Hand-over after the visit to the outdoor-gear retailer.

They want a folding camera quadcopter with satellite positioning, for walkers and beginners who film their own trips. Their present range is either too bulky for a daypack or flies into trees. They expect to take 50,000 a year.

What they asked for:

- Take-off mass 240 g. Above 250 g their buyers meet stricter flying rules.
- Folded, it goes into a pouch 190 mm long, 135 mm wide and 75 mm high.
- 0.4 h of hover on one charge, from a 7.4 V supply, drawing 33 W.
- The user swaps the battery in the field without tools and charges it from an ordinary USB charger.
- 1080p video. The pilot aims the camera anywhere from level to straight down, end to end within 1 s.
- It measures the distance to obstacles all the way round, over its own propellers, and completes a full look round within 1.5 s.
- Unfolded and folded by hand, with no loose pieces. An open arm must not creep shut in flight.
- It survives a 20 N sideways push at the end of an open arm, in the opening direction, and a 5 g landing on one foot.
- Damaged propellers are replaced by the user with a small screwdriver.
- Dry weather, 0 to 40 °C. No rain rating.

Price: they will pay about 50 euros ex works with one battery. They would rather lose a feature than go above it.

The maker is an ordinary consumer-products house. It has a toolroom, presses for sheet metal, a board assembly line, turning and milling, injection moulding, printing for samples and a final assembly hall. Die casters, foundries, extruders, spring makers, die cutters, gear cutters and the usual motor, battery, module and fastener suppliers are within reach.

## Design

**Flight time against 240 g**

At 240 g each of four rotors carries 0.24 × 9.81 / 4 = 0.59 N. I size for 0.64 N, because I doubt the mass will hold. A 127 mm disc then needs about 2.9 W in ideal flow. A small plastic propeller wastes nearly half, so I reckon with 6.5 mN m at 8,000 rpm, which is 5.4 W per shaft and 22 W for four. With motor losses and electronics that is the 33 W of the brief. A 100 mm disc would fold smaller, but needs 1.27 times the rotor power. The total climbs to about 41 W, and 0.4 h would take 16.4 Wh.

Two 2,200 mAh pouch cells in series hold 2.2 × 7.4 = 16.3 Wh and weigh 70 g. The flight uses 33 × 0.4 = 13.2 Wh, 81% of that. A pair of cells of 40 g in all would rescue the mass target but fly for only about 15 minutes. I keep the larger cells.

The motors are bought 1506 brushless outrunners of 1,700 rpm per volt, 12,600 rpm unloaded at 7.4 V, driving the propellers directly. Full thrust is 1.18 N a rotor.

**Folding four rotors beside one body**

Open, the rotor centres stand 175 mm apart across and 179 mm along the craft. With hinges on the flanks the arms would be about 68 mm long. Two of them end to end need 136 mm, and the hinges are 124 mm apart, so the arms would have to fold at two heights and in two shapes. Instead, fixed outriggers carry the hinges out to 50 mm from the centreline. The arms shrink to 46.5 mm from hinge to motor, all lie at one height, and the folded motor cups clear each other by 10 mm. The arm is symmetrical, so one mould makes all four, which the price needs.

Each outrigger is a fork, its upper lug on the top shell and its lower lug on the hull. The arm's barrel turns through 140° on a post about 5 mm across, and one screw from below draws the fork together. The propeller turns the way its arm opens, so its reaction tries to close the arm, with 22 mN m at peak. A 3 mm steel ball on a spring presses 11 N into a greased 35° cone at 5.5 mm radius: 11 × tan 35° × 5.5 = 42 N mm. The cones lie 5° past the stops, so the ball keeps pressing the arm onto its stop and leaves no play.

The 20 N push gives 930 N mm at the hinge. The moulded stop takes it at 5.4 mm radius as 172 N on about 7.8 mm², or 22 MPa. A 5 g landing on one foot is 13 N at 49 mm. Where the beam leaves the barrel, 535 N mm over a section modulus of about 35 mm³ gives 15 MPa. Moulded ABS yields at about 40 MPa, so both hold on paper, before the sharp corner between beam and barrel is counted.

The blades turn on posts of the hub. Spin straightens them, and folded they lie back along the arm. One M1.6 screw holds each blade and, through the post, the hub.

**Looking round and looking down**

Four fixed rangefinders would leave the diagonals blind, and more of them cost more. One rangefinder on a turning head sweeps the full circle. Its windows are centred 69.7 mm above the ground and the blades reach about 49 mm, so it looks over the farthest disc edge, 214 mm away, down to about 5.5° below level. This sets the height. A neck 1.5 mm longer would look down to about 6°, but the craft would stand 76 mm high, 1 mm too much for the pouch.

A slip ring would allow endless turning, but it adds cost and wear. Four loose cores through the hollow spindle do for half a turn each way. A fixed stop cannot allow a whole turn, so a loose ring travels 70° in the base and the neck 115° on the ring: 185° each way. The moving head is about 8 g at 10 mm radius. Bringing it to 300°/s in 0.05 s takes under 0.1 mN m, and the 6 mm gearmotor gives 10 at the head through a 12:28 gear pair.

For the camera, a three-axis gimbal adds two motors and their drivers, which neither price nor mass allows. I build tilt only and hang the yoke on four silicone grommets. The gearmotor lies in the tilt axis, mostly inside the barrel. Wind of 0.1 N at 10 mm asks 1 mN m of its 10. An O-ring between two acetal pieces should slip at 15 mN m, below the gearbox's limit of 20, when somebody turns the camera by hand.

**Moulds, boards and leads**

At 50,000 a year steel moulds pay. Milled carbon arms would be stiffer, but 200,000 of them do not fit the price. Shells, arms, covers and battery case are ABS with walls around 1.2 mm and drafted faces. Hubs and blades are PA6-GF30 for the pull of spin. The lenses over the lights are polycarbonate. The running pieces of clutch and stop are acetal, and a PA6 pinion meets an acetal wheel. Where the two halves of a mould shut on each other, in forks and battery door, the faces lean 3°. Long shells shrink unequally, so one screw boss sits in a round socket, another in an oblong one, and the screws have 0.5 mm of float.

The battery slides in from the tail on rails that close in on it before the contacts meet. A sprung thumb latch holds it. The pack carries its own protection and USB charger. Its plug lies 2.75 mm below mid-height, so an upside-down pack misses the contacts.

A deck over the battery carries one main board with all four speed controllers. Two of its six screws stand beside the gyro. The video board sits in the belly and presses through a soft pad on an anodised aluminium spreader, with slots below and notches at the rim for air. The compass goes into the nose, away from the battery leads.

Five wires run inside each arm. They pass the hinge in a U round the pivot's hub, which rolls as the arm turns, and a sleeve grips them on either side. No two plugs on the main board have the same number of ways.

Assembly starts from the hull: camera unit, belly, battery socket, deck, board, arms with their wires soldered, then the top shell with turret and satellite receiver. Its leads are long enough to plug with the shell held 40 mm up. Pivot and shell screws go in from below, then propellers and pack. For service the same screws open it again.

**Against the brief**

- Mass 240 g: missed. I count about 270 g, to be weighed; the bought parts are 134 g before the standard screws. That is also above the 250 g limit. Leaving out the turret, about 14 g, would not cure it. The shells, arms and battery case must lose 30 g through thinner walls, whose strength and filling have to be worked out anew. If they can't, I ask the buyer which gives way: the 250 g limit together with the 33 W or, with the 40 g pair of cells, the 0.4 h.
- Pouch: length met at 166 mm, width met at about 120 mm over the blades. Height 74.5 mm as drawn, with 0.5 mm to spare, to be tried in the pouch. The tolerances from foot pad to head must first be added up, and the neck shortened if they take more.
- 7.4 V: met, two cells of 3.7 V in series.
- 33 W: missed. At 270 g I expect a watt or two more. My sums hold up to 4 × 0.64 / 9.81 = 0.261 kg, so 240 g should cure it, to be tested in hover.
- 0.4 h: to be tested. At 270 g I expect about 86% of the charge used.
- Battery swap without tools, USB charging: met.
- 1080p: met by the module. Tilt: met, 90° at 120°/s is 0.75 s. Roll and yaw are not steadied.
- Look round: time met for one sweep, 360° at 300°/s is 1.2 s. Because the head turns back, directions near the tail may wait 2.4 s; I ask the retailer whether that will do. Measuring over the propellers isn't shown: the rangefinder's beam angle and measuring rate have yet to be fixed, with the beam inside the 5.5°.
- Folding by hand, no loose pieces: met. Arm staying open: met on paper, 42 against 22 mN m.
- 20 N push and 5 g landing: to be tested. Stop and beam are worked out, the fork and post are not. They and the corner beside the barrel must be, before the moulds are cut.
- Propeller change: met, one screw a blade.
- 0 to 40 °C, dry: to be tested. The video board may run hot standing on the ground, and the processor then switches it off. Its temperature at 40 °C has to be worked out, and more air slots cut in the belly if it is too high, as the spreader has hardly any room to grow.
- 50 euros: not costed. One arm mould, tilt only, no slip ring and moulded structure serve it. Parts, moulds and assembly must be priced before release; if they come to more, the retailer chooses which feature goes.

The model that follows doesn't have the thinner walls yet, and the missed mass holds up the release.

design.py (build123d, millimetres) builds the pieces and their assembly, and ends with product, the parts list, where each made piece names the folder of its shop programs. Its other words: bodies: what moves as one, the first standing still; joins: how the copies of a body hold; joints: a tree, each at 0 in the pose drawn; stops: copies that meet at the end of a range; couples: gears, screws, belts and cables; followers: pushed along until they touch; springs: their two ends; cables: drawn only; order: each copy with the way it comes from, and how far; show: about six seconds of the product at work; yearly: how many are made in a year; spec: the ratings, loads, sizes and flows of such a product; drives: what moves each axis; tools: tool points with their payload; balances: it walks, flies, swims or balances. Part 1 of 3:

FILE: design.py
"""Folding GPS camera quadcopter with a laser turret, folded. The nose points to -y, the craft's left is +x."""

from functools import cache
from math import acos, atan2, copysign, cos, degrees, pi, radians, sin, sqrt, tan

from build123d import *


# ---- Mouldings and screws
WALL, DRAFT, PLAY, LEAD_IN = 1.2, 1, 0.2, 0.3
SCREW, PILOT, CLEAR, HEAD_ROOM, BOSS, TUNNEL = 1.7, 1.3, 1.9, 3.5, 3.8, 5.6  # thread-forming screws
PIVOT_SCREW = 2
SHUT_OFF = 3  # the lean of a window's edge where one half of the mould shuts on the other
GATE_SUNK = 0.5  # a flat or a notch in a rim that sits close in its seat takes the gate's scar
INSIDE_R, ROOT_R = WALL / 2, WALL / 4  # inside corners between walls, and at the roots of ribs and bosses
SIDES = (1, -1)  # left, right
CORNERS = {"front left": (1, -1), "front right": (-1, -1), "rear left": (1, 1), "rear right": (-1, 1)}

# ---- Body
SPLIT, FLOOR, NOSE_FLOOR, TAIL = 29, 12, 27.2, 55
BACK = [  # y, crown, then (x, z) of the spine crease, the shoulder crease and the flank, and the half-width at the split
    (-88, 37.4, (17.2, 36.6), (27.5, 34.4), (29.6, 32), 29.8),
    (-74, 41.4, (16.2, 40.4), (28, 35.6), (29.4, 32.5), 29.6),
    (-60, 45, (15.2, 44.1), (26.9, 37), (28, 33), 28.2),
    (-45, 47.8, (14.4, 47.1), (25.3, 38.4), (26.2, 33.8), 26.4),
    (-30, 49.5, (14, 48.9), (23.7, 39.8), (24.7, 34.8), 24.9),
    (-15, 50.5, (14, 49.9), (22.4, 41.2), (23.8, 35.8), 24.1),
    (0, 51.1, (14, 50.5), (21.6, 42.6), (23.6, 36.6), 24),
    (15, 51.5, (14, 50.9), (20.9, 44), (23.6, 37.2), 24),
    (30, 51.8, (13.9, 51.2), (20, 45.8), (23.6, 37.6), 24),
    (45, 52, (13.7, 51.5), (19.3, 47), (23.6, 38), 24),
    (58, 52.1, (13.5, 51.6), (19, 47.4), (23.6, 38), 24),
]
NOSE_TIP, NOSE_KNEE, NOSE_SWEEP, NOSE_RAKE, TAIL_RAKE = -86.4, (17, -85.8), 28, 6, 16
FLANK_WALL = 1.35  # the melt runs along the flanks and the turret's seat from the nose to the tail
SPINE_STEP = (0.35, 0.65)  # the spine stands proud of the shoulders
END_BLEND, RIGGER_BLEND = 1.2, 0.8
CHIN, KEEL, BILGE = -74, -47, 16  # the hull drops from the chin to the keel; its sides turn in below the bilge
BROW = [(17, -85.2, 37.3), (22.6, -67.6, 37.4), (29.6, -76, 34.4)]  # corners of the scoop over each light
NOSE_LEDGE, LEDGE_HALF, LEDGE_DEEP = 31.6, 14, 0.3  # a line across the nose, between the lights
WAIST = [(20.7, -19, 42.8), (23.9, -19, 35), (21.3, 16, 44), (25, -31, 39.2)]  # the facet beside the motors: its peak, its foot, and where it runs out aft and ahead
LAMP_X, LAMP_Z, LAMP_D, LAMP_STEM, LAMP_SUNK, LAMP_DEEP = 21.7, 32.6, 5.4, 3, 0.35, 2
VENTS, VENT_X, VENT_LONG, VENT_WIDE = [(4.5, 44.6), (17.5, 45.4), (30.5, 46.2)], 15.8, 8.4, 3.8  # y and floor of each
BAY_HALF, BAY_BACK = 19.3, -56  # the camera's bay under the nose
CROTCH = [(s * 26.5, -56.6) for s in SIDES]  # posts where the front outriggers leave the flanks
NOSE_SCREWS = [(s * 23.6, -71) for s in SIDES]
SHELL_FLOAT = 0.5  # room round each screw that joins the shells, and along the rear socket: more than their moulded lengths scatter
HULL_TONGUES, SHELL_TONGUES, TONGUE, SHELL_PLAY = (-15, 15), (-30, 0, 30), 2, 0.08  # each shell reaches inside the other's flanks at these y

# ---- Outriggers and folds
HINGE_X, HINGE_Y, SWEEP, FOLD_IN, FOLD = 50, 62, 30, 13.5, 140
BARREL_R, LUG_LOW, LUG_HIGH, FORK_LOW, FORK_HIGH = 8.5, 22, 38, 25.5, 35
RIGGER_LONG, RIGGER_RISE, PANEL_HALF, PANEL_DEEP = 38, 2.6, 6.3, 0.7  # only the rear ones rise
FORK_THROAT, FORK_FLANK, RIGGER_SCREW = 5.7, 17.4, 22
POST_D, POST_END, HUB_D, PIVOT_SEAT = 5, 27.4, 7.6, 24.4
DETENT_R, BALL, DIMPLE, SPRING_SEAT = 5.5, 3, 0.6, 26.9  # the greased ball stands DIMPLE deep in its cone when the arm is on a stop
DIMPLE_SLOPE, DIMPLE_DEEP, DIMPLE_PAST = 35, 1, 5  # each cone lies some degrees past its stop, so that the ball presses the arm onto the stop with 0.04 N m
SPRING_WIRE, SPRING_COILS, SPRING_FREE = 0.5, 6, 7.7  # 11 N on the seated ball, which holds about 0.06 N m
BALL_Z = FORK_HIGH + DIMPLE - BALL / 2
SPRING_FITTED = BALL_Z - sqrt(SPRING_WIRE * (BALL - SPRING_WIRE)) - SPRING_SEAT  # the ball sits in the last coil
STOP_IN, STOP_OUT, STOP_ANGLE, STOP_LOW = 3.9, 6.9, 80, 32.2  # a sector on the upper lug runs in the barrel's groove; 22 MPa under 20 N at the motor
SLEEVE_D, SLEEVE_BORE, SLEEVE_LONG, ARM_LANE, LUG_LANE = 2.7, 2.2, 4, (3.25, 30), (-4.7, 25.5)  # sleeves hold the wires on both sides of a fold

# ---- Arms
ARM_LONG, ARM_LOW, ARM_TOP, BEAM_HALF = 46.5, FORK_LOW + PLAY, FORK_HIGH - PLAY, 6
CUP_R, CUP_LOW, CUP_TOP, MOTOR_SEAT = 11.8, 24.5, 36, 29.5
RAMP = (24, 36)  # the arm deepens between these places
COVER_SCREWS, COVER_SEAT, SKIRT, MOTOR_GRIP = (13.5, 32), 27.4, 1.1, 1.9
ARM_LIGHT, ARM_SLOTS = 19.6, (22, 26, 30)
FOOT_AT, FOOT_TIP, FOOT_ROOT, PAD = ARM_LONG + 2.5, 4.2, 6.2, 1

# ---- Motors and propellers; heights from the motor's seat
BELL_D, MOTOR_HIGH, STATOR_D, STACK, SHAFT, MOTOR_PCD = 19.5, 13.5, 15, 6, 2, 12
BEARING_D, BEARING_HIGH, BEARING_AT = 5, 2.5, (0, 8)
PIVOT_R, HUB_PLATE, HUB_POST, HUB_HIGH, EYE_D, EYE_HIGH = 4.5, 1.1, 3.4, 4.3, 7, 4.3
BLADE_MID, BLADE_EDGE = 2.5, 0.3  # the land on both edges, where the mould parts
AEROFOIL = {  # share of the thickness along the chord, from the trailing edge; full enough for the melt to reach the edges
    0: 0, 0.06: 0.55, 0.16: 0.85, 0.4: 0.97, 0.68: 1, 0.88: 0.93, 0.96: 0.68, 1: 0,
}
BLADE = [  # distance from the pivot, leading edge, trailing edge, pitch, thickness
    (2.2, 2.1, -2.1, 14, 2), (4, 2.9, -3.6, 17, 1.8), (7, 3.9, -6.4, 19, 1.5), (12, 4.6, -8.1, 19, 1.35), (20, 5.1, -8.9, 18.5, 1.3),
    (30, 4.9, -8.6, 17.5, 1.2), (44, 3.2, -7.3, 15, 1.1), (54, 1.7, -6.1, 13, 1), (57.5, 1.1, -5.5, 12.5, 1), (59, 0, -4.4, 12.5, 1),
]
PARKED, TOE_IN = {"front left": 0, "front right": 7, "rear left": 3, "rear right": -3}, 1.4  # folded: each propeller off its arm, each blade toward its mate

# ---- Camera
CAMERA_Y, CAMERA_Z, DRUM_R, DRUM_HALF, SNOUT = -80, 15.5, 8.6, 11.6, 10
WINDOW_W, WINDOW_H, WINDOW_R, LENS_D = 18.6, 13, 3.6, 7.6
CHEEK_R, CHEEK_LONG, CHEEK_IN, CHEEK_OUT = 8, 8, 12, 17
LENS_FRAME, CHEEK_DIMPLE = (6, 4.9, 3.4), (33, 3.4, 0.3)  # half-width, half-height and radius; elevation, radius and depth
TRUNNION_D, TRUNNION_IN, MODULE, MODULE_BACK, MODULE_FRONT = 8.2, 9.6, 8.5, 3.45, SNOUT - 1.6 * WALL
RIBBON_WAY, RIBBON_Z, RIBBON_WINDOW = 7, 5.2, (-77, -69)  # the camera's ribbon is 6 wide, and its end 6.6
CLUTCH_BORE, CLUTCH_CORD, CLUTCH_SQUEEZE, CUP_D = 2.5, 1.5, 0.3, 7.1  # an O-ring between hub and axle slips at about 0.015 N m
CLUTCH_HUB_D, CLUTCH_HUB, CLUTCH_AT = 4, (0.3, 3.7, 6), 4.6  # from the gearmotor's face: the hub's foot, shoulder and tip, and the ring
DRUM_SCREWS, DRUM_SEAT = [(6.5, 5.6), (-6.5, -5.6)], 2.4
GROMMETS, GROMMET_D, GROMMET_NECK, GROMMET_HIGH = [(s * 7.5, y) for s in SIDES for y in (-66, -60)], 5.2, 3.8, 3.6
EYELET_D, EYELET_RIM, EYELET_T = 2.5, 5, 0.3
GEARMOTOR_D, TILT_LONG, PAN_LONG, OUTPUT_D, OUTPUT_FLAT, OUTPUT_LONG, TILT_FACE = 6, 21, 19, 2, 0.5, 3, -5.2  # stock 6 mm planetary gearmotors
FIN, FIN_X = (WALL / 2 + 0.05, 2.3), (4.4, 8.4)  # two fins on the barrel's back meet the yoke when level and the hull when looking down
SENSOR_HALF, SENSOR_HIGH, SENSOR_BORE, SENSOR_FLAT = 5.5, 2.2, 5, 2.1  # the position sensors of tilt and pan
CHEEK_FLOOR = CHEEK_IN + WALL + 0.1
AXLE = (TRUNNION_IN + TILT_FACE, DRUM_HALF + TILT_FACE + 0.05, CHEEK_FLOOR + TILT_FACE - 0.05)  # where its flats, its journal and its stub begin

# ---- Turret
PAN_Y, SEAT = -33, 45.5
FLARE = [(SEAT, 15.5, -53, -9.5, 14.5), (48.6, 15.4, -52.9, -9.6, 14.4), (53.8, 11.7, -47.8, -16, 10.8)]  # z, half-width, front, back, radius
PLINTH = [(52, 10.5, -45.6, -18.2, 9.6), (55.3, 10.3, -45.4, -18.4, 9.4)]
NECK = [(55.6, 8.4, -42.2, -23.2, 5.5), (65.3, 9.1, -43.1, -22.7, 4.6)]
HEAD_LOW, HEAD_MID, HEAD_TOP, HEAD_HALF, HEAD_FRONT, HEAD_BACK = 64.1, 69.7, 74.5, 11.7, -46.5, -21
EYE_X, WINDOW_D, KNOB_Y, HEAD_SCREW = 6.8, 4.8, -26.5, (0, -26.4)
EYE_RIM, EYE_BRIDGE, EYE_SUNK = 6.4, 2.6, 0.3  # a shallow field joins the two windows
GRIPS, GRIP_Y = (50.8, 52.3), (-35.5, -28.5)  # two ridges on each side of the flare
SPINDLE_D, STEM_D, STEM_FLAT, STEM_BORE, STEM_END, RING_D, NECK_FLOOR = 6, SENSOR_BORE - 0.14, SENSOR_FLAT - 0.1, 2.2, SEAT - 2, 11, 2.4
STOP_RING_R, STOP_RING_T, LUG_ANGLE, NECK_SWING, RING_SWING = 6.2, 0.9, 26, 115, 70  # the neck takes a loose ring along to its stops, 185 degrees each way
STOP_RING_SEAT = NECK[0][0] - STOP_RING_T - 0.1
MODULE_M, PINION_TEETH, WHEEL_TEETH, GEAR_LOW, GEAR_WIDE = 0.5, 12, 28, 49.3, 2.6
PINION_Y, PAN_FACE = PAN_Y - MODULE_M * (PINION_TEETH + WHEEL_TEETH) / 2, GEAR_LOW - 1.2
BASE_GATE, PLATE_GATE = FLARE[0][3] - GATE_SUNK, FLARE[0][3] - 1.25 * WALL - PLAY - GATE_SUNK  # y of each flat
PLATE_SCREWS, TURRET_SCREWS = [(s * 10.3, PAN_Y) for s in SIDES], [(8.3, -42.5), (-8.3, -42.5), (0, -19)]

# ---- Battery, deck, belly and boards
PACK_HALF, PACK_FRONT, PACK_BACK, PACK_LOW, PACK_TOP, PACK_WALL = 17.5, -32, 56, FLOOR + WALL + 0.1, 35.6, 1.1
PACK_MID, CAP_HALF, CAP_FRONT, PACK_FLOOR = 23.7, 18.3, 43, PACK_LOW + PACK_WALL
DOOR_HALF = CAP_HALF + 0.9  # at the split; the door narrows toward the floor and the deck
HOOK, HOOK_HALF, HOOK_HIGH, THUMB, THUMB_HALF = (36.4, 39.5), (2, 3.6), 0.9, (40, 53.2), 8.5
LABEL, LABEL_Y, PANEL, PANEL_DIP = (19, 46), -2, [(9.7, 30.2), (13.4, CAP_FRONT)], 24.5
CATCH_BAR, LATCH_LIFT = 42.2, 1.3  # the hull's bar behind the hook ends here; the hook holds by 0.8 and lets go with 0.5 to spare
LATCH_Y, LATCH_STEM, LATCH_SEAT, LATCH_EAR = 50, 5, 28, THUMB_HALF + 1.4
LATCH_SPRING, LATCH_WIRE, LATCH_COILS, LATCH_FREE = 4.6, 0.4, 5, 10.5  # 2.8 N at rest, 3.7 N pressed
CELL, CELL_FRONT, CELL_PAD, PAD_T, CELL_GUARD, GUARD_T = (32, 70, 8.4), -25, (24, 50, 2), 1.5, (30, 70, 2), 0.3  # a foam pad on each face lets the cells swell by 9%
CELL_LOW, CELL_BACK, TAB_X, PACK_BOARD = PACK_FLOOR + PAD_T + GUARD_T, CELL_FRONT + CELL[1], (5, 11), (-27.2, -26.4)
RAIL = [(17.52, PACK_FRONT), (17.52, -24), (17.7, -14), (17.7, 33), (18.9, CAP_FRONT), (18.9, TAIL - 1)]  # the bay's rails close in on the pack before the blades meet it
RAIL_TOP = 19
PACK_PINS = [(s * 13.6, 50) for s in SIDES]
CONTACT_Z = PACK_MID - 2  # below the middle, so that a pack put in upside down misses the blades
SOCKET_SCREWS, SOCKET_SEAT = [(s * 9.2, -35.3) for s in SIDES], CONTACT_Z - 4
DECK, DECK_SCREWS = PACK_TOP + 0.3, [(s * 19.85, y) for s in SIDES for y in (-24, 33)]
BOARD_Z, BOARD_T, BOARD_HALF, BOARD_FRONT, BOARD_BACK = DECK + 3.5, 1, 17, -36, 45.6
BOARD_SCREWS = [(s * 13.8, y) for s in SIDES for y in (-32.8, -12, 42.4)]  # the middle pair holds the board beside its gyro, and lifts its first mode above the rotors' speed
KEY_Z, KEY_W, KEY_H, KEY_PLAY, KEY_TRAVEL, SWITCH_FACE = BOARD_Z + 3, 8, 5, 0.35, 0.25, 45.1
BELLY = [(4.6, 14.6, -43, 17, 4), (FLOOR - 1, 16.9, -46.9, 19.9, 4.9), (FLOOR, 17, -47, 20, 5)]
BELLY_SCREWS, BELLY_SEAT, FLOW_Y, ANTENNA_Y = [(s * 11, y) for s in SIDES for y in (-38.6, 12.6)], 7.9, 6, 13.2
VIDEO_HALF, VIDEO_Y, VIDEO_TOP, VIDEO_T, VIDEO_SCREWS = 13, (-34, -2), FLOOR - 1.6, 1.1, [(9.8, -4.8), (-9.8, -31.2)]  # air passes between it and the battery's floor
CHIP, CHIP_HIGH, SPREADER_T, SPREADER_Y = (-10, 4, -26, -6), 1.6, 0.5, (-35.4, 1.2)
THERMAL_PAD, THERMAL_GAP = 0.75, 0.5  # the video board's screws squeeze the soft pad between chip and spreader, and the spreader onto its ribs
SPREADER_Z, SPREADER_R, SPREADER_HOLE = VIDEO_TOP - VIDEO_T - CHIP_HIGH - THERMAL_GAP - SPREADER_T, 1.5, BOSS + 2 * PLAY
GPS_Y, GPS_SIDE, GPS_TOP = 27, 18, 49
COMPASS_Y, COMPASS_SIDE, COMPASS_TOP = -76, 8, 37.4  # in the nose, 40 mm from the nearest heavy current
BATTERY_PADS, ANTENNA_PAD = [(s * 4, -33.5) for s in SIDES], (-14.2, 15.6)
DRIVER_Y, PAD_X, PHASE_PITCH, LIGHT_PITCH = {-1: -22.5, 1: 32}, 15.2, 2.4, 1.9  # wire pads beside the front and rear drivers
PLUGS = {  # x, y and turn of the board's sockets
    "pan": (10.6, -0.7, -90), "tilt": (10.6, 7.8, -90), "tilt sensor": (10.6, 14.3, -90),
    "nose": (-10.6, -3.2, 90), "laser": (-10.6, 7.8, 90), "satellite": (-8, 41, 180), "video": (7.5, 41, 180),
}


# ---------------------------------------------------------------- Shapes that many pieces use
def lean(height, angle=DRAFT):
    return abs(height) * tan(radians(angle))


def cut(*tools):
    add(list(tools), mode=Mode.SUBTRACT)


def block(x0, x1, y0, y1, z0, z1):
    return Solid.make_box(abs(x1 - x0), abs(y1 - y0), abs(z1 - z0), Plane((min(x0, x1), min(y0, y1), min(z0, z1))))


def peg(x, y, d, root, tip, draft=0.6):
    """A boss or a core pin along z: d across at its tip, wider toward its root."""
    foot = Plane((x, y, root), x_dir=(1, 0, 0), z_dir=(0, 0, tip - root))
    high = abs(tip - root)
    return Solid.make_cone(d / 2 + lean(high, draft), d / 2, high, foot) if draft else Solid.make_cylinder(d / 2, high, foot)


def spigot(x, y, d, root, tip, draft=0.6):
    """A peg with a lead-in at its tip."""
    solid = peg(x, y, d, root, tip, draft)
    return solid.chamfer(LEAD_IN, None, solid.edges().sort_by(Axis.Z)[-1 if tip > root else 0:][:1])


def bore(x, y, d, mouth, end, draft=0.6):
    """A core pin that leaves a lead-in at the hole's mouth."""
    return peg(x, y, d, mouth, end, draft) + peg(x, y, d + 2 * lean(end - mouth, draft) - LEAD_IN, mouth, mouth + copysign(1.5 * LEAD_IN, end - mouth), 45)


def rod(start, way, d, long, draft=0):
    """A peg along any direction."""
    return Plane(start, z_dir=way).location * peg(0, 0, d, 0, long, draft)


def rib(x0, x1, y0, y1, root, tip, draft=DRAFT):
    """A drafted block with these sizes at its tip."""
    (x0, x1), (y0, y1) = sorted((x0, x1)), sorted((y0, y1))
    rings = [[(x0 - g, y0 - g, z), (x1 + g, y0 - g, z), (x1 + g, y1 + g, z), (x0 - g, y1 + g, z)] for z, g in ((root, lean(tip - root, draft)), (tip, 0))]
    return Solid.make_loft([Wire.make_polygon(ring) for ring in rings], ruled=True)


def sector(inner, outer, angle, root, tip):
    """A drafted piece of a ring about z, centred on +x."""
    rings = []
    for z, g in ((root, 0), (tip, lean(tip - root, 0.6))):
        a, b = ([(r * cos(k * (radians(angle) / 2 - g / r)), r * sin(k * (radians(angle) / 2 - g / r)), z) for k in (-way, 0, way)] for r, way in ((outer - g, 1), (inner + g, -1)))
        rings.append(Wire([Edge.make_three_point_arc(*a), Edge.make_line(a[2], b[0]), Edge.make_three_point_arc(*b), Edge.make_line(b[2], a[0])]))
    return Solid.make_loft(rings, ruled=True)


def slab(points, way):
    return Solid.extrude(Face(Wire.make_polygon(points)), way)


def oblong(z, half, y0, y1, r):
    ring = Wire.make_rect(2 * half, y1 - y0)
    return Pos(0, (y0 + y1) / 2, z) * ring.fillet_2d(r, ring.vertices())


def tub(rows, inset=0, ends=(0, 0)):
    """A body through rounded rectangles; ends moves its first and last face along z."""
    lifts = [ends[0], *[0] * (len(rows) - 2), ends[1]]
    return Solid.make_loft([oblong(z + up, half - inset, y0 + inset, y1 - inset, max(r - inset, 0.4)) for (z, half, y0, y1, r), up in zip(rows, lifts)], ruled=True)


def eased(room, *heights, r=INSIDE_R):
    """A hollow with its edges at those heights rounded, so that it leaves no sharp inside corner."""
    return room.fillet(r, [edge for edge in room.edges() if any(abs(edge.position_at(0.5).Z - z) < 0.01 for z in heights)])


def rooted(upright, z, r=ROOT_R):
    """A rib or a boss with a radius all round where it leaves a level wall at that height."""
    wall = block(-200, 200, -200, 200, z, z + copysign(WALL, z - upright.center().Z))
    both = upright + wall
    return both.fillet(r, [edge for edge in both.edges() if edge.length < 200 and abs(edge.position_at(0.5).Z - z) < 0.01]) - wall


def shrunk(points, inset):
    """An anticlockwise polygon with each side moved inward."""
    out = []
    for a, b, c in zip([points[-1], *points], points, [*points[1:], points[0]]):
        m, n = (Vector(p[1] - q[1], q[0] - p[0]).normalized() for p, q in ((a, b), (b, c)))
        out.append(tuple(Vector(*b) + (m + n) * (inset / (1 + m.dot(n))))[:2])
    return out


def blended(points, blends, share=0.45):
    """A polygon whose corners are rounded over the given lengths."""
    points, turns, edges = [Vector(*p) for p in points], [], []
    for a, b, c, r in zip([points[-1], *points], points, [*points[1:], points[0]], blends):
        turns.append([b + (p - b).normalized() * min(r, share * (p - b).length) for p in (a, c)])
    for (start, end), corner, r, following in zip(turns, points, blends, [*turns[1:], turns[0]]):
        edges += [Edge.make_bezier(start, corner, end)] * bool(r) + [Edge.make_line(end, following[0])]
    return Wire(edges)


def both_sides(half):
    return [*half, *[(-x, v) for x, v in reversed(half) if x]]


def d_shaft(d, flat, z0, z1):
    return peg(0, 0, d, z0, z1, 0) - block(-d, d, flat, d, z0 - 1, z1 + 1)


def hinge(corner):
    sx, sy = CORNERS[corner]
    return sx * HINGE_X, sy * HINGE_Y


def hand(corner):
    """1 where the arm opens anticlockwise, seen from above; its propeller turns the same way."""
    return CORNERS[corner][0] * CORNERS[corner][1]


def rigger_place(corner):
    """At the hinge, with x along the outrigger toward the body."""
    sx, sy = CORNERS[corner]
    return Location((*hinge(corner), 0), (0, 0, degrees(atan2(-sy * sin(radians(SWEEP)), -sx * cos(radians(SWEEP))))))


def arm_place(corner, opened=0):
    """At the hinge, with x along the arm toward the motor."""
    return rigger_place(corner) * Rot(0, 0, hand(corner) * (90 - SWEEP - FOLD_IN + opened))


def spot(place, x, y=0, z=0):
    return (place * Pos(x, y, z)).position


# ---------------------------------------------------------------- The body's skin
def plan_clip(inset, top, nose_rake, tail_rake):
    """The nose and the tail, leaning in from the split toward top. Their walls are thicker than the rest."""
    rings = []
    for z in (SPLIT - (top - SPLIT) / 8, top):
        rise = (z - SPLIT) * (1 if top > SPLIT else -1)
        nose, tail = rise * tan(radians(nose_rake)), TAIL - rise * tan(radians(tail_rake))
        half = [(0, NOSE_TIP + nose), (NOSE_KNEE[0], NOSE_KNEE[1] + nose), (NOSE_KNEE[0] + 25, NOSE_KNEE[1] + nose + lean(25, NOSE_SWEEP)), (NOSE_KNEE[0] + 25, tail)]
        rings.append(blended([(x, y + inset * (0.45 if y < 0 else -0.25), z) for x, y in shrunk(both_sides(half), inset)], [6, 2, 0, 0, 0, 0, 2]))
    return Solid.make_loft(rings, ruled=True)


def rounded_ends(solid, r=END_BLEND):
    """The blend where a shell's skin meets the faces of the nose and the tail."""
    for within in (lambda box: box.max.Y < CHIN - 2, lambda box: box.min.Y > TAIL - 10):
        edges = [edge for face in solid.faces() if within(face.bounding_box()) for edge in face.edges()]
        solid = solid.fillet(r, [edge for edge in edges if edges.count(edge) == 1 and (edge.bounding_box().size.Z > 0.5 or edge.center().Z > SPLIT + 4)])
    return solid


def brow(side, grow=0):
    """The scoop over a nose light."""
    a, b, c = (Vector(side * x, y, z - grow) for x, y, z in BROW)
    edge = [a + (a - b) * 0.4, b, c + (c - b) * 0.6, c + (c - b) * 0.6 + (a - b) * 1.4]
    middle = sum(edge, Vector()) / 4
    rings = [[p + (p - middle).normalized() * (1.5 * grow + spread) + Vector(0, 0, up) for p in edge] for spread, up in ((0, 0), (3, 8))]
    return Solid.make_loft([blended([tuple(p) for p in ring], [0, 6, 0, 0]) for ring in rings], ruled=True)


def vent(side, y, floor, grow=0):
    """A D-shaped scoop in the shoulder."""
    rings = []
    for z, g in ((floor - grow, grow), (floor + 10, grow + lean(10, 2))):
        x0, x1, half = VENT_X - g, VENT_X + VENT_WIDE + g + 3 * bool(grow), VENT_LONG / 2 + g
        rings.append(blended([(side * x0, y - half, z), (side * x1, y - half + 0.6, z), (side * x1, y + half - 0.6, z), (side * x0, y + half, z)], [0.6, 2.9, 2.9, 0.6], 0.8))
    return Solid.make_loft(rings, ruled=True)


def waist(side, grow=0):
    """The facet in a flank beside the motors, with its step at the front."""
    peak, foot, aft, ahead = (Vector(side * (x - grow), y, z) for x, y, z in WAIST)
    down = foot - peak
    edge = [p + down * ((peak.Z + 5 - p.Z) / down.Z) for p in (peak + (aft - peak) * 1.4, peak, peak + (ahead - peak) * 1.4)]
    return slab([tuple(p) for p in (*edge, *[end + Vector(side * 10, 0, 0) for end in edge[::-2]])], down * 1.75)


def nose_ledge():
    """The nose's face is set back above a line."""
    face = lambda x: NOSE_TIP + (NOSE_KNEE[1] - NOSE_TIP) * x / NOSE_KNEE[0] + lean(NOSE_LEDGE - SPLIT, NOSE_RAKE) + LEDGE_DEEP
    half = [(0, face(2)), (LEDGE_HALF, face(LEDGE_HALF)), (LEDGE_HALF + 3, NOSE_TIP - 1)]
    return Solid.make_loft([Wire.make_polygon([(x + copysign(g, x) * bool(x), y + g, z) for x, y in both_sides(half)]) for z, g in ((NOSE_LEDGE, 0), (NOSE_LEDGE + 8, lean(8)))], ruled=True)


def turret_seat(grow=0):
    z, *plan = FLARE[0]
    half, y0, y1, r = plan
    return tub([(z - grow, *plan), (z + 9, half + 0.2, y0 - 0.2, y1 + 0.2, r + 0.2)], -PLAY - grow)


@cache
def back(inset=0):
    """The top shell's body, or with an inset the room under it."""
    rings, thick = [], inset * FLANK_WALL / WALL
    for y, crown, spine, shoulder, flank, half in BACK:
        step = [(spine[0] + SPINE_STEP[0], spine[1] - SPINE_STEP[1]), spine][: 1 if inset else 2]
        ring = shrunk(both_sides([(half + 0.1, SPLIT - 3), flank, shoulder, *step, (0, crown)]), thick)
        blends = [0, 2.5, 0.7, *([1] if inset else [0, 0])]
        rings.append(blended([(x, y, z) for x, z in ring], [*blends, 6, *blends[::-1]]))
    solid = Solid.make_loft(rings) & plan_clip(inset, 56, NOSE_RAKE, TAIL_RAKE)
    solid = rounded_ends(solid, INSIDE_R if inset else END_BLEND).cut(*[brow(s, inset) for s in SIDES]).cut(*[waist(s, thick) for s in SIDES])
    return solid.cut(turret_seat(thick)).cut(*[vent(s, y, floor, thick) for s in SIDES for y, floor in VENTS])


@cache
def keel(inset=0):
    """The hull's body, or with an inset the room in it."""
    rings = []
    for y, *_, half in BACK:
        ring = shrunk(both_sides([(half - 5.5, FLOOR - 3), (half - 1.2, BILGE), (half + 0.3, SPLIT + 3)]), inset * FLANK_WALL / WALL)
        rings.append(blended([(x, y, z) for x, z in ring], [0, 2, 0, 0, 2, 0]))
    side = shrunk([(-95, NOSE_FLOOR), (CHIN, NOSE_FLOOR), (KEEL, FLOOR), (65, FLOOR), (65, 40), (-95, 40)], inset)
    bay = rib(-BAY_HALF - inset, BAY_HALF + inset, -95, BAY_BACK + inset, FLOOR - 2, NOSE_FLOOR + inset, 2)
    bay = bay.fillet(INSIDE_R + inset, [edge for edge in bay.edges() if edge.center().Z > FLOOR and edge.center().Y > -94])
    solid = Solid.make_loft(rings) & plan_clip(inset, 5, NOSE_RAKE, 2)
    return ((solid if inset else rounded_ends(solid)) & slab([(-40, y, z) for y, z in side], (80, 0, 0))) - bay


def finger(r, long, root, tip, draft=DRAFT):
    """A bar along x with a round end on the origin; r holds at root, and it narrows toward tip."""
    rings = []
    for z, h in ((root, r), (tip, r - lean(tip - root, draft))):
        rings.append(Wire([Edge.make_three_point_arc((0, h, z), (-h, 0, z), (0, -h, z)), *Wire.make_polygon([(0, -h, z), (long + h - r, -h, z), (long + h - r, h, z), (0, h, z)], close=False).edges()]))
    return Solid.make_loft(rings, ruled=True)


def roof(z, rise):
    """All that lies beyond an outrigger's top or bottom, which is level over the lug and slopes toward the body."""
    far = z + (20 if z > SPLIT else -20)
    return slab([(x, -15, h) for x, h in ((-15, z), (BARREL_R, z), (RIGGER_LONG + 10, z + rise), (RIGGER_LONG + 10, far), (-15, far))], (0, 30, 0))


def rounded_rim(solid, z, r=RIGGER_BLEND):
    """The blend along an outrigger's top or bottom, which is at z over the lug."""
    beyond = lambda edge: abs(edge.center().Z - SPLIT) > abs(z - SPLIT) - 0.01
    return solid.fillet(r, [edge for edge in solid.edges() if beyond(edge) and (abs(edge.center().Y) > 1 or edge.center().X < 0)])


@cache
def upper_rigger(corner, inset=0):
    rise = RIGGER_RISE * (CORNERS[corner][1] > 0)
    solid = finger(BARREL_R + 0.15 - inset, RIGGER_LONG + 2 * inset, SPLIT - 1 - inset, 45)
    if inset:
        ceiling = LUG_HIGH - PANEL_DEEP - 1.2 * inset
        return rigger_place(corner) * (rounded_rim(solid - roof(ceiling, rise), ceiling, INSIDE_R) - block(-15, BARREL_R + 1, -15, 15, FORK_HIGH, 50))
    panel = finger(PANEL_HALF + 1, RIGGER_LONG + 5, 45, 35, 8) & roof(LUG_HIGH - PANEL_DEEP, rise)
    return rigger_place(corner) * (rounded_rim(solid - roof(LUG_HIGH, rise), LUG_HIGH) - panel)


@cache
def lower_rigger(corner, inset=0):
    solid = finger(BARREL_R + 0.15 - inset, RIGGER_LONG + 2 * inset, SPLIT + 1 + inset, 16) - roof(LUG_LOW + inset, -RIGGER_RISE)
    return rigger_place(corner) * rounded_rim(solid, LUG_LOW + inset, INSIDE_R if inset else RIGGER_BLEND)


def fork_gap(corner, lug):
    """Room for the barrel and the folded arm, from the split to a lug's face."""
    h, mouth = hand(corner), SPLIT + (1 if lug < SPLIT else -1)
    plan = [(-12, -12), (FORK_THROAT, -12), (FORK_THROAT, 5), (FORK_FLANK, 5), (FORK_FLANK, 12), (-12, 12)]
    rings = [Wire.make_polygon([(x, h * y, z) for x, y in shrunk(plan, lean(z - mouth, SHUT_OFF))]) for z in (mouth, lug)]
    return rigger_place(corner) * Solid.make_loft(rings, ruled=True)


def lamp_place(side):
    """On the nose's slanted face, with z pointing out of it."""
    y = NOSE_KNEE[1] + lean(LAMP_X - NOSE_KNEE[0], NOSE_SWEEP) + lean(LAMP_Z - SPLIT, NOSE_RAKE)
    return Plane((side * LAMP_X, y, LAMP_Z), x_dir=(0, 0, 1), z_dir=(side * sin(radians(NOSE_SWEEP)), -cos(radians(NOSE_SWEEP)), 0)).location


def lamp_cuts(side):
    """The light's hole and seat and the slanted notch beside it; all three open straight ahead."""
    notch = Wire.make_polygon([(x, -side * y, -0.3) for x, y in ((-2.4, 4.6), (-2.4, 6.2), (0.8, 7.4), (0.8, 5.8))])
    seat = Pos(0, 0, -LAMP_SUNK) * Wire.make_circle(LAMP_D / 2 + 0.3)
    hole = rod(spot(lamp_place(side), 0, 0, -1) + Vector(0, 2, 0), (0, -1, 0), LAMP_STEM + 0.45, 6)
    return [hole, *[Solid.extrude(Face(lamp_place(side) * outline), (0, -5, 0)) for outline in (seat, notch)]]


def pack_door(z):
    """The battery's opening in the tail, from the split to z."""
    half = DOOR_HALF - lean(z - SPLIT, SHUT_OFF)
    return rib(-half, half, TAIL - 6, TAIL + 6, SPLIT + (1 if z < SPLIT else -1), z, SHUT_OFF)


def key_notch():
    return rib(-KEY_W / 2 - KEY_PLAY, KEY_W / 2 + KEY_PLAY, TAIL - 8, TAIL + 6, DECK - 1, KEY_Z + KEY_H / 2 + KEY_PLAY)


def rigger_screws():
    return [tuple(spot(rigger_place(c), RIGGER_SCREW))[:2] for c in CORNERS]


def sleeve_seat(place, x, y, z):
    """The round seat of a wire sleeve that lies along x."""
    return place * rod((x - SLEEVE_LONG / 2, y, z), (1, 0, 0), SLEEVE_D + 0.06, SLEEVE_LONG)


def tongues(places, root):
    """Ribs on the flanks, which end past the split in a tongue that leads in behind the other shell's wall."""
    way, solids = copysign(1, SPLIT - root), []
    for y, *_, half in (row for row in BACK if row[0] in places):
        wall = half - FLANK_WALL - SHELL_PLAY
        outline = [(half + 2, root), (half + 2, SPLIT), (wall, SPLIT), (wall - 0.1, SPLIT + way * TONGUE / 2), (wall - 0.5, SPLIT + way * TONGUE), (0, SPLIT + way * TONGUE), (0, root)]
        solids += [slab([(s * x, y - 2, z) for x, z in outline], (0, 4, 0)) & rib(s * (wall - 1.9), s * (half + 1), y - 0.65, y + 0.65, root, SPLIT + way * TONGUE, 0.55) for s in SIDES]
    return solids


def dimple():
    """The detent's cone, in the upper lug's face."""
    slope = radians(DIMPLE_SLOPE)
    mouth = (DIMPLE + BALL / 2 * (1 / cos(slope) - 1)) / tan(slope) + 2 * DETENT_R * sin(radians(DIMPLE_PAST / 2))
    return Solid.make_cone(mouth, mouth - DIMPLE_DEEP / tan(slope), DIMPLE_DEEP, Plane((-DETENT_R, 0, FORK_HIGH)))


def make_top_shell():
    with BuildPart() as shell:
        add(back())
        add([upper_rigger(c) for c in CORNERS])
        cut(back(WALL))
        cut(*[upper_rigger(c, WALL) for c in CORNERS])
        split(bisect_by=Plane.XY.offset(SPLIT))
        cut(*[fork_gap(c, FORK_HIGH) for c in CORNERS], pack_door(DECK))
        cut(key_notch(), nose_ledge())
        # Pivot posts, with the detent's dimples and the stop beside each
        add([spigot(*hinge(c), POST_D, FORK_HIGH + 0.5, POST_END) for c in CORNERS])
        cut(*[peg(*hinge(c), 0.78 * PIVOT_SCREW, POST_END, PIVOT_SEAT + 8.8) for c in CORNERS])
        add([arm_place(c, FOLD / 2) * sector(STOP_IN, STOP_OUT, STOP_ANGLE, FORK_HIGH, STOP_LOW) for c in CORNERS])
        cut(*[arm_place(c, a) * dimple() for c in CORNERS for a in (-DIMPLE_PAST, FOLD + DIMPLE_PAST)])
        # Screw bosses
        add([peg(x, y, BOSS, LUG_HIGH - PANEL_DEEP - 0.15, SPLIT) for x, y in rigger_screws()] + [peg(x, y, BOSS, 42, SPLIT + 1) & back(WALL / 2) for x, y in NOSE_SCREWS])
        cut(*[peg(x, y, PILOT, SPLIT, SPLIT + 6.5) for x, y in rigger_screws() + NOSE_SCREWS])
        add([peg(x, y, 2.2, FORK_HIGH + 1.4, SPLIT) for x, y in CROTCH])
        add([solid & back(WALL / 2) for solid in tongues(SHELL_TONGUES, 46)])
        # Ribs round the satellite module and the compass
        add([rib(s * 1.5, s * 2.5, COMPASS_Y - 3, COMPASS_Y + 3, 42, COMPASS_TOP) & back(WALL / 2) for s in SIDES])
        add([rib(s * (COMPASS_SIDE / 2 + 0.1), s * (COMPASS_SIDE / 2 + 1.1), COMPASS_Y - 3, COMPASS_Y + 3, 42, COMPASS_TOP - 1.2) & back(WALL / 2) for s in SIDES])
        add([rib(s * (GPS_SIDE / 2 + 0.3), s * (GPS_SIDE / 2 + 1.6), GPS_Y - 6, GPS_Y + 6, 50.6, GPS_TOP - 2) for s in SIDES])
        add([rib(-7, 7, GPS_Y + v - 0.65, GPS_Y + v + 0.65, 50.8, GPS_TOP) for v in (-6, 0, 6)])
        # Openings under the turret, in the vents' floors and for the lights
        cut(tub([(z, RING_D / 2 + 0.6, PINION_Y - 5.2, PAN_Y + 10.5, 5) for z in (SEAT - 2, SEAT + 1)]), *[peg(x, y, HEAD_ROOM + 0.5, SEAT - 2, SEAT + 1, 0) for x, y in PLATE_SCREWS])
        cut(*[peg(x, y, CLEAR, SEAT - 2, SEAT + 1, 0) for x, y in TURRET_SCREWS])
        cut(*[block(s * (VENT_X + 0.3), s * (VENT_X + 1.5), y - 3, y + 3, floor - 2, floor + 0.5) for s in SIDES for y, floor in VENTS])
        for s in SIDES:
            for tool in lamp_cuts(s):
                cut(tool)
    return shell.part


def hull_windows():
    """Ways for the camera's leads and ribbon and for the video board's, the latch's window and the thumb's notch."""
    return [
        *[block(s * 8, s * 13, -73, -69, NOSE_FLOOR - 1, NOSE_FLOOR + 2) for s in SIDES],
        block(-RIBBON_WAY / 2 - 0.6, RIBBON_WAY / 2 + 0.6, *RIBBON_WINDOW, NOSE_FLOOR - 1, NOSE_FLOOR + 2),
        block(-7, 7, -44, -38.5, FLOOR - 1, FLOOR + 2),
        block(-HOOK_HALF[1] - 0.6, HOOK_HALF[1] + 0.6, HOOK[0] - 0.5, HOOK[1] + 0.35, FLOOR - 1, FLOOR + 2),
        block(-THUMB_HALF - 1, THUMB_HALF + 1, CATCH_BAR, TAIL + 2, FLOOR - 1, FLOOR + 2),
    ]


def rail(side):
    """A wall that guides the pack from the door to the socket."""
    plan = lambda g: [*[(x - g, y - g * (y == PACK_FRONT)) for x, y in RAIL], *[(x + 1 + g, y - g * (y == PACK_FRONT)) for x, y in RAIL[::-1]]]
    return Solid.make_loft([Wire.make_polygon([(side * x, y, z) for x, y in plan(lean(RAIL_TOP - z, 0.6))]) for z in (FLOOR + 0.9, RAIL_TOP)], ruled=True)


def oblong_socket(x, y):
    """As wide as a boss of the top shell and longer along the craft, with a lead-in."""
    half, rows = (BOSS + SHELL_PLAY) / 2, ((SPLIT, 0), (SPLIT + WALL - LEAD_IN, lean(WALL - LEAD_IN, 0.6)), (SPLIT + WALL, LEAD_IN))
    return Pos(x, y) * tub([(z, half + g, -half - g - SHELL_FLOAT / 2, half + g + SHELL_FLOAT / 2, half + g - 0.2) for z, g in rows])


def make_hull():
    with BuildPart() as hull:
        add(keel())
        add([lower_rigger(c) for c in CORNERS])
        cut(keel(WALL).fillet(INSIDE_R, [edge for edge in keel(WALL).edges() if edge.bounding_box().min.Z < SPLIT]))
        cut(*[lower_rigger(c, WALL) for c in CORNERS])
        split(bisect_by=Plane.XY.offset(SPLIT), keep=Keep.BOTTOM)
        cut(*[fork_gap(c, FORK_LOW) for c in CORNERS], pack_door(FLOOR + WALL))
        # Thrust bosses and spigots of the pivots
        add([rooted(peg(*hinge(c), HUB_D - 0.2, LUG_LOW + 0.6, ARM_LOW), LUG_LOW + WALL, INSIDE_R) for c in CORNERS])
        add([spigot(*hinge(c), POST_D, ARM_LOW, POST_END) for c in CORNERS])
        cut(*[peg(*hinge(c), 4.3, LUG_LOW, PIVOT_SEAT) for c in CORNERS])
        cut(*[peg(*hinge(c), PIVOT_SCREW + SHELL_FLOAT, PIVOT_SEAT, POST_END, 0) for c in CORNERS])
        # Tunnels for the top shell's screws. The two in the left outriggers locate its bosses, by a round socket ahead and an oblong one aft
        add([peg(x, y, TUNNEL + 0.4, LUG_LOW - 0.3, SPLIT + WALL * (x > 0)) for x, y in rigger_screws()])
        add([peg(x, y, TUNNEL, LUG_LOW, SPLIT + 1) & keel(WALL / 2) for x, y in NOSE_SCREWS])
        for places, seat in ((rigger_screws(), SPLIT - WALL), (NOSE_SCREWS, SPLIT + 1 - WALL)):
            cut(*[peg(x, y, HEAD_ROOM + 0.2, LUG_LOW - 3, seat) for x, y in places])
            cut(*[peg(x, y, SCREW + SHELL_FLOAT, seat, seat + WALL, 0) for x, y in places])
        ahead, aft = rigger_screws()[::2]
        cut(bore(*ahead, BOSS + SHELL_PLAY, SPLIT + WALL, SPLIT), oblong_socket(*aft))
        add([solid & keel(WALL / 2) for solid in tongues(HULL_TONGUES, FLOOR)])
        # Saddles for the wires' sleeves, the pack's stops and the camera's lower stops
        for c in CORNERS:
            add(rigger_place(c) * rib(RIGGER_SCREW - 0.7, RIGGER_SCREW + 0.7, -hand(c) * 2.4, -hand(c) * (BARREL_R - 0.6), LUG_LOW - 0.3, LUG_LANE[1] - 0.6))
            cut(sleeve_seat(rigger_place(c), RIGGER_SCREW, hand(c) * LUG_LANE[0], LUG_LANE[1]))
        add([rooted(rib(s * 13, s * 14.4, PACK_FRONT - 7, PACK_FRONT - PLAY, FLOOR + 0.6, PACK_MID - 2.5), FLOOR + WALL) for s in SIDES])
        add([rib(s * FIN_X[0], s * FIN_X[1], CAMERA_Y - FIN[1] - 1.5, CAMERA_Y - FIN[1] - 0.07, NOSE_FLOOR + 0.3, CAMERA_Z + DRUM_R + 0.6) for s in SIDES])
        # Columns that carry the deck, and the battery's rails
        columns = [peg(x, y, BOSS, FLOOR, SPLIT, 0.55) + rib(x, 1.3 * x, y - 1, y + 1, FLOOR, SPLIT - 1, 0.55) for x, y in DECK_SCREWS]
        add([solid & keel(WALL / 2) for solid in columns])
        add([rooted(rail(s), FLOOR + WALL) for s in SIDES])
        add([peg(x, y, BOSS - 0.1, SPLIT, DECK, 0.5) for x, y in DECK_SCREWS] + [peg(x, y, 2.2, LUG_LOW - 0.3, SPLIT) for x, y in CROTCH])
        cut(*[peg(x, y, PILOT, DECK, DECK - 4.6) for x, y in DECK_SCREWS])
        # Bosses for the battery socket, the belly cover and the camera's grommets
        add([rooted(peg(x, y, BOSS, FLOOR + 0.6, SOCKET_SEAT), FLOOR + WALL) for x, y in SOCKET_SCREWS] + [peg(x, y, BOSS, FLOOR + 0.6, BELLY_SEAT + 1) for x, y in BELLY_SCREWS])
        add([rooted(peg(x, y, BOSS + 0.2, NOSE_FLOOR + 0.6, CAMERA_Z + GROMMET_HIGH / 2), NOSE_FLOOR, INSIDE_R) for x, y in GROMMETS])
        cut(*[peg(x, y, PILOT, SOCKET_SEAT, FLOOR + 1.4) for x, y in SOCKET_SCREWS], *[peg(x, y, PILOT, BELLY_SEAT + 1, FLOOR + WALL) for x, y in BELLY_SCREWS])
        cut(*[peg(x, y, PILOT, CAMERA_Z + GROMMET_HIGH / 2, NOSE_FLOOR - 0.5) for x, y in GROMMETS], *hull_windows())
    return hull.part


def make_deck():
    top = DECK + WALL
    with BuildPart() as deck:
        with BuildSketch(Plane.XY.offset(DECK)):
            with Locations((0, (BOARD_FRONT + TAIL - 6) / 2)):
                RectangleRounded(2 * BOARD_HALF + 1, TAIL - 6 - BOARD_FRONT, 2)
            with Locations(*[(0, y) for x, y in DECK_SCREWS if x > 0]):
                SlotCenterToCenter(2 * DECK_SCREWS[0][0], BOSS + 0.2)
            with Locations((0, TAIL - 5.4)):
                Rectangle(KEY_W, 6)
            with Locations(*DECK_SCREWS):
                Circle(CLEAR / 2, mode=Mode.SUBTRACT)
            with Locations((0, BOARD_FRONT)):
                RectangleRounded(13, 9, 1.5, mode=Mode.SUBTRACT)
            with Locations((0, 5)), GridLocations(1, 17, 1, 4):
                RectangleRounded(18, 13, 3, mode=Mode.SUBTRACT)
        extrude(amount=WALL)
        add([rib(s * (BOARD_HALF - 1), s * BOARD_HALF, -29, 38.6, top, top + 1.7) for s in SIDES])
        add([rib(x, copysign(BOARD_HALF - 0.5, x), y - 1.6, y + 1.6, top, top + 1.5) for x, y in BOARD_SCREWS[1::3]])
        add([rib(s * 10.2, s * 12, -26, TAIL - 7, DECK + 0.1, PACK_TOP + 0.1) for s in SIDES])  # hold the pack level and down on its catch
        add(rib(-KEY_W / 2 + 0.1, KEY_W / 2 - 0.1, TAIL - 3.8, TAIL - 2.7, top, KEY_Z - KEY_H / 2 - KEY_PLAY))
        add([peg(x, y, BOSS + 0.2, top, BOARD_Z) for x, y in BOARD_SCREWS])
        cut(*[peg(x, y, PILOT, BOARD_Z, DECK) for x, y in BOARD_SCREWS])
    return deck.part


def belly_vents():
    return [rib(s * 13, s * 19, y - 2.5, y + 2.5, FLOOR + 1, FLOOR - 2, SHUT_OFF) for s in SIDES for y in range(-32, 0, 7)]


def make_belly_cover():
    low = BELLY[0][0]
    with BuildPart() as cover:
        add(tub(BELLY))
        cut(eased(tub(BELLY, WALL + 0.2, (WALL, 0)), low + WALL))
        add([rooted(peg(x, y, TUNNEL, low + 0.6, BELLY_SEAT + 1), low + WALL) for x, y in BELLY_SCREWS])
        add([rib(s * 4.2, s * 5.2, FLOW_Y - 3, FLOW_Y + 3, low + 0.6, low + 3) for s in SIDES])
        cut(*[peg(x, y, HEAD_ROOM, low, BELLY_SEAT) for x, y in BELLY_SCREWS])
        # Bosses for the video board, ribs under its heat spreader, and notches in the rim that let the warm air out
        add([rooted(peg(x, y, BOSS, low + 0.6, VIDEO_TOP - VIDEO_T), low + WALL) for x, y in VIDEO_SCREWS])
        add([rooted(rib(x - 0.5, x + 0.5, -27.5, -8.5, low + 0.6, SPREADER_Z), low + WALL) for x in (-11, 0, 11)])
        cut(*[peg(x, y, PILOT, VIDEO_TOP - VIDEO_T, low + 0.8) for x, y in VIDEO_SCREWS])
        cut(*belly_vents())
        with BuildSketch(Plane.XY.offset(low)):
            with Locations(*BELLY_SCREWS):
                Circle(CLEAR / 2)
            with Locations((0, FLOW_Y)):
                Circle(2.6)
            with Locations((0, -18)), GridLocations(11, 3, 2, 7):
                SlotOverall(8.6, 1.7)
        extrude(amount=BELLY_SEAT + 1 - low, mode=Mode.SUBTRACT)
    return cover.part


def make_heat_spreader():
    with BuildPart() as spreader:
        with BuildSketch():
            with Locations((0, sum(SPREADER_Y) / 2)):
                RectangleRounded(2 * VIDEO_HALF, SPREADER_Y[1] - SPREADER_Y[0], SPREADER_R)
            with Locations(*VIDEO_SCREWS):
                Circle(SPREADER_HOLE / 2, mode=Mode.SUBTRACT)
        extrude(amount=SPREADER_T)
    return spreader.part

def make_nose_lens():
    with BuildPart() as lens:
        with BuildSketch(Plane.XZ):
            with BuildLine():
                Polyline((0, 1.3), (0, -LAMP_DEEP), (LAMP_STEM / 2 - 0.3, -LAMP_DEEP), (LAMP_STEM / 2 - 0.03, 0.3 - LAMP_DEEP), (LAMP_STEM / 2 - 0.03, -LAMP_SUNK), (LAMP_D / 2, -LAMP_SUNK), (LAMP_D / 2, 0.3))
                TangentArc((0, 1.3), (LAMP_D / 2, 0.3), tangent=(1, 0))
            make_face()
        revolve(axis=Axis.Z)
    return lens.part


def make_power_key():
    with BuildPart() as key:
        add(tub([(0, KEY_H / 2, -KEY_W / 2, KEY_W / 2, 1), (5.4, KEY_H / 2 - 0.1, -KEY_W / 2 + 0.1, KEY_W / 2 - 0.1, 0.9)]))
        chamfer(key.edges().group_by(Axis.Z)[-1], 0.4)
        add(rib(-1.4, 1.4, -KEY_W / 2 - 1.4, KEY_W / 2 + 1.4, 0, 1.9))  # ears behind the tail's wall keep it in
        cut(bore(0, 0, 1.98, 0, 3.4, 0.5))
    return key.part


# ---------------------------------------------------------------- Arms
def arm_plan(inset=0):
    with BuildSketch() as plan:
        Circle(BARREL_R - inset)
        with Locations((ARM_LONG / 2, 0)):
            Rectangle(ARM_LONG, 2 * (BEAM_HALF - inset))
        with Locations((ARM_LONG, 0)):
            Circle(CUP_R - inset)
        fillet(plan.vertices().filter_by_position(Axis.X, ARM_LONG - CUP_R - 1, ARM_LONG - 1), 7 + inset)
    return plan.sketch


def under_arm(drop=0):
    """All that lies under the arm's rim."""
    rim = ARM_LOW + WALL
    line = [(-25, rim), (RAMP[0], rim), (RAMP[1], CUP_LOW), (90, CUP_LOW)]
    return slab([(x, -30, z - drop) for x, z in line] + [(90, -30, -20), (-25, -30, -20)], (0, 60, 0))


def wire_slot():
    return rib(ARM_LONG - CUP_R - 1, ARM_LONG - 7.5, -BEAM_HALF + WALL + 0.3, BEAM_HALF - WALL - 0.3, CUP_LOW - 1, ARM_TOP - WALL - INSIDE_R - 0.1, SHUT_OFF)


def motor_screws():
    return [(ARM_LONG + MOTOR_PCD / 2 * cos(radians(a)), MOTOR_PCD / 2 * sin(radians(a))) for a in (0, 120, 240)]


def make_arm():
    ceiling = ARM_TOP - WALL
    with BuildPart() as arm:
        extrude(Pos(0, 0, CUP_LOW) * arm_plan(), ARM_TOP - CUP_LOW, taper=0.7)
        chamfer(arm.edges().group_by(Axis.Z)[-1], 0.4)
        add(peg(ARM_LONG, 0, 2 * CUP_R - 1.35, ARM_TOP - 0.5, CUP_TOP, 3))
        cut(under_arm())
        add(peg(0, 0, 2 * BARREL_R - 0.2, ARM_LOW + WALL, ARM_LOW, 0))
        # The barrel's room, the beam's channel, the motor's cup and the room under it
        channel = rib(0, ARM_LONG - CUP_R + 0.1, -BEAM_HALF + WALL + 0.15, BEAM_HALF - WALL - 0.15, CUP_LOW - 1, ceiling, 0.7)
        cut(eased(peg(0, 0, 2 * (BARREL_R - WALL) - 0.3, ARM_LOW, ceiling) + channel, ceiling))
        cut(eased(peg(ARM_LONG, 0, BELL_D + 0.6, CUP_TOP, MOTOR_SEAT), MOTOR_SEAT))
        cut(eased(bore(ARM_LONG, 0, 2 * (CUP_R - WALL) - 0.2, CUP_LOW, MOTOR_SEAT - WALL), MOTOR_SEAT - WALL))
        cut(wire_slot())
        # Hub, spring pocket, stop groove, screw bosses and the sleeve's saddles
        add(peg(0, 0, HUB_D, ceiling, ARM_LOW))
        add(peg(-DETENT_R, 0, BALL + 2, ceiling, ARM_LOW + 0.1))
        add(sector(STOP_IN - 0.7, BARREL_R - 0.4, FOLD + STOP_ANGLE + 40, ceiling + 0.1, STOP_LOW - 1.3))
        cut(eased(sector(STOP_IN - 0.15, STOP_OUT + 0.15, FOLD + STOP_ANGLE, ARM_TOP, STOP_LOW - ROOT_R), STOP_LOW - ROOT_R, r=ROOT_R))
        add([rooted(peg(x, 0, BOSS - 0.2, ceiling, COVER_SEAT + 1), ceiling) for x in COVER_SCREWS] + [peg(x, y, 4.4, MOTOR_SEAT - 0.6, MOTOR_SEAT - MOTOR_GRIP) for x, y in motor_screws()])
        add(rib(COVER_SCREWS[0] - 0.6, COVER_SCREWS[0] + 0.6, 0.6 - BEAM_HALF, BEAM_HALF - 0.6, ceiling + 0.1, ARM_LANE[1] + 0.6))
        cut(*[sleeve_seat(Location(), COVER_SCREWS[0], s * ARM_LANE[0], ARM_LANE[1]) for s in SIDES])
        cut(bore(0, 0, POST_D + 0.35, ARM_LOW, ARM_TOP), peg(-DETENT_R, 0, BALL + 0.15, ARM_TOP, SPRING_SEAT))
        cut(*[peg(x, 0, PILOT, COVER_SEAT + 1, ceiling - 0.2) for x in COVER_SCREWS])
        with BuildSketch(Plane.XY.offset(MOTOR_SEAT)):
            with Locations(*motor_screws()):
                Circle(1.1)
            with Locations((ARM_LONG, 0)):
                Circle(2.4)
        extrude(amount=-MOTOR_GRIP, mode=Mode.SUBTRACT)
        with BuildSketch(Plane.XY.offset(ARM_TOP)):
            with Locations(*[(x, s * 3.3) for x in ARM_SLOTS for s in SIDES]):
                SlotOverall(2.8, 1.2)
        extrude(amount=-WALL, mode=Mode.SUBTRACT)
    return arm.part


def foot(inset=0):
    rows = [(z, half, -half, half, 2.2) for z, half in ((PAD, FOOT_TIP), (CUP_LOW - 0.6, FOOT_ROOT))]
    return Pos(FOOT_AT, 0, 0) * tub(rows, inset, (inset, inset))


def foot_panel():
    """The shallow panel in a face of the foot, open toward the sole."""
    face = lambda z: FOOT_TIP + (FOOT_ROOT - FOOT_TIP) * (z - PAD) / (CUP_LOW - 0.6 - PAD) - 0.35
    return Solid.make_loft([Wire.make_polygon([(face(z), -w, z), (9, -w, z), (9, w, z), (face(z), w, z)]) for z, w in ((0, 2), (CUP_LOW - 3, 1.7))], ruled=True)


def skirt(inset, root, tip):
    """A keyhole that follows the beam's channel and the room under the motor."""
    half = BEAM_HALF - WALL - 0.3 - inset
    return rib(RAMP[0] - inset, ARM_LONG, -half, half, root, tip, 0.6) + peg(ARM_LONG, 0, 2 * (CUP_R - WALL - 0.25 - inset), root, tip)


def make_arm_cover():
    with BuildPart() as cover:
        extrude(Pos(0, 0, CUP_LOW - WALL) * arm_plan(0.15), ARM_LOW + 2 * WALL - CUP_LOW)
        add(under_arm(), mode=Mode.INTERSECT)
        # Screw tunnels, and a skirt that locates the cover and carries a knock on the foot to the screw
        low, top = CUP_LOW - WALL / 2, MOTOR_SEAT - WALL - INSIDE_R
        add(rooted(skirt(0, low, top) - skirt(SKIRT, top, low), CUP_LOW))
        add([peg(x, 0, TUNNEL, CUP_LOW - WALL, COVER_SEAT + 1) for x in COVER_SCREWS])
        add(rib(COVER_SCREWS[1] - 1.5, COVER_SCREWS[1] + 1.5, -4, 4, low, top - 0.1))
        cut(under_arm(WALL), peg(0, 0, 2 * BARREL_R + 1, 20, 30, 0))
        add(foot())
        cut(eased(foot(WALL + 0.2), PAD + WALL + 0.2))
        cut(*[Pos(FOOT_AT, 0, 0) * panel for panel in round_about(4, foot_panel())])
        # The way out for the motor's air, screw holes and the light's window
        cut(block(ARM_LONG - 8, ARM_LONG - 5.6, -2.6, 2.6, CUP_LOW - WALL, CUP_LOW))
        cut(*[peg(x, 0, HEAD_ROOM, CUP_LOW - 2, COVER_SEAT) for x in COVER_SCREWS])
        cut(*[peg(x, 0, CLEAR, COVER_SEAT, COVER_SEAT + 1, 0) for x in COVER_SCREWS], peg(ARM_LIGHT + 0.6, 0, LAMP_STEM + 0.15, ARM_LOW - 1, ARM_LOW + 2, 0))
    return cover.part


def coil_spring(outer, wire, fitted):
    with BuildPart() as spring:
        Cylinder(outer / 2, fitted, align=(Align.CENTER, Align.CENTER, Align.MIN))
        Hole(outer / 2 - wire)
    return spring.part


def make_detent_spring():
    return coil_spring(BALL, SPRING_WIRE, SPRING_FITTED)


# ---------------------------------------------------------------- Propellers
def make_hub():
    with BuildPart() as hub:
        with BuildSketch():
            SlotCenterToCenter(2 * PIVOT_R, EYE_D, rotation=90)
        extrude(amount=HUB_PLATE)
        add([peg(0, s * PIVOT_R, HUB_POST, HUB_PLATE, HUB_HIGH) for s in SIDES])
        add(rib(-3.2, 3.2, -0.6, 0.6, HUB_PLATE, HUB_HIGH + 0.6))
        cut(peg(0, 0, SHAFT + 0.1, 0, HUB_PLATE, 0), *[peg(0, s * PIVOT_R, 1.7, 0, HUB_HIGH, 0.5) for s in SIDES])
    return hub.part


def camber(row, t):
    """The blade's mean line, from the trailing edge (t = 0) to the leading edge (t = 1)."""
    s, lead, trail, pitch, _ = row
    y = trail + (lead - trail) * t
    return Vector(s, y, BLADE_MID + y * tan(radians(pitch)) + 0.16 * (lead - trail) * (t * (1 - t) - 0.2))


def blade_section(row):
    skins = [[camber(row, t) + Vector(0, 0, s * (BLADE_EDGE + (row[4] - BLADE_EDGE) * k) / 2) for t, k in AEROFOIL.items()] for s in SIDES]
    upper, lower = (Edge.make_spline(points, parameters=list(AEROFOIL)) for points in skins)
    return Wire([upper, Edge.make_line(skins[0][-1], skins[1][-1]), lower, Edge.make_line(skins[1][0], skins[0][0])])


def make_blade_ccw():
    with BuildPart() as blade:
        add(Solid.make_loft([blade_section(row) for row in BLADE]))
        add([peg(0, 0, EYE_D - 0.1, BLADE_MID, z, 1) for z in (0, EYE_HIGH)])
        cut(bore(0, 0, HUB_POST + 0.2, 0, EYE_HIGH, 0))
        cut(peg(0, 0, 4.9, EYE_HIGH, HUB_HIGH - HUB_PLATE - 0.25, 0))
    return blade.part


def make_blade_cw():
    with BuildPart() as blade:
        add(make_blade_ccw())
        mirror(about=Plane.XZ, mode=Mode.REPLACE)
    return blade.part


# ---------------------------------------------------------------- Camera; the barrel's halves are built round the tilt axis
FACING = Plane.XZ.location  # z of a shape points forward, its y up
ACROSS = Plane.YZ.location  # z of a shape points left, its x aft and its y up


def window_row(ahead, grow=0):
    return ahead, WINDOW_W / 2 + grow, -WINDOW_H / 2 - grow, WINDOW_H / 2 + grow, WINDOW_R + grow


def drum(way, inset=0):
    """Half of the barrel, toward the front (way = -1) or the back, with draft on its ends."""
    ends = FACING * rib(-DRUM_HALF + inset + 0.2, DRUM_HALF - inset - 0.2, -12, 12, 0, -way * 12)
    solid = (ACROSS * peg(0, 0, 2 * (DRUM_R - inset), -15, 15, 0)) & ends
    return solid + FACING * tub([window_row(3, 1.3), window_row(SNOUT, 0.4)], inset, (0, -inset * 1.6)) if way < 0 else solid


def journals():
    """The left end turns on the yoke's trunnion; the right end is clamped on the flats of the axle."""
    left, right = (rod((s * (TRUNNION_IN - PLAY), 0, 0), (s, 0, 0), TRUNNION_D + play, 3) for s, play in zip(SIDES, (0.3, 0.1)))
    return [left, right & block(-20, 0, -CUP_D / 2, CUP_D / 2, -5, 5)]
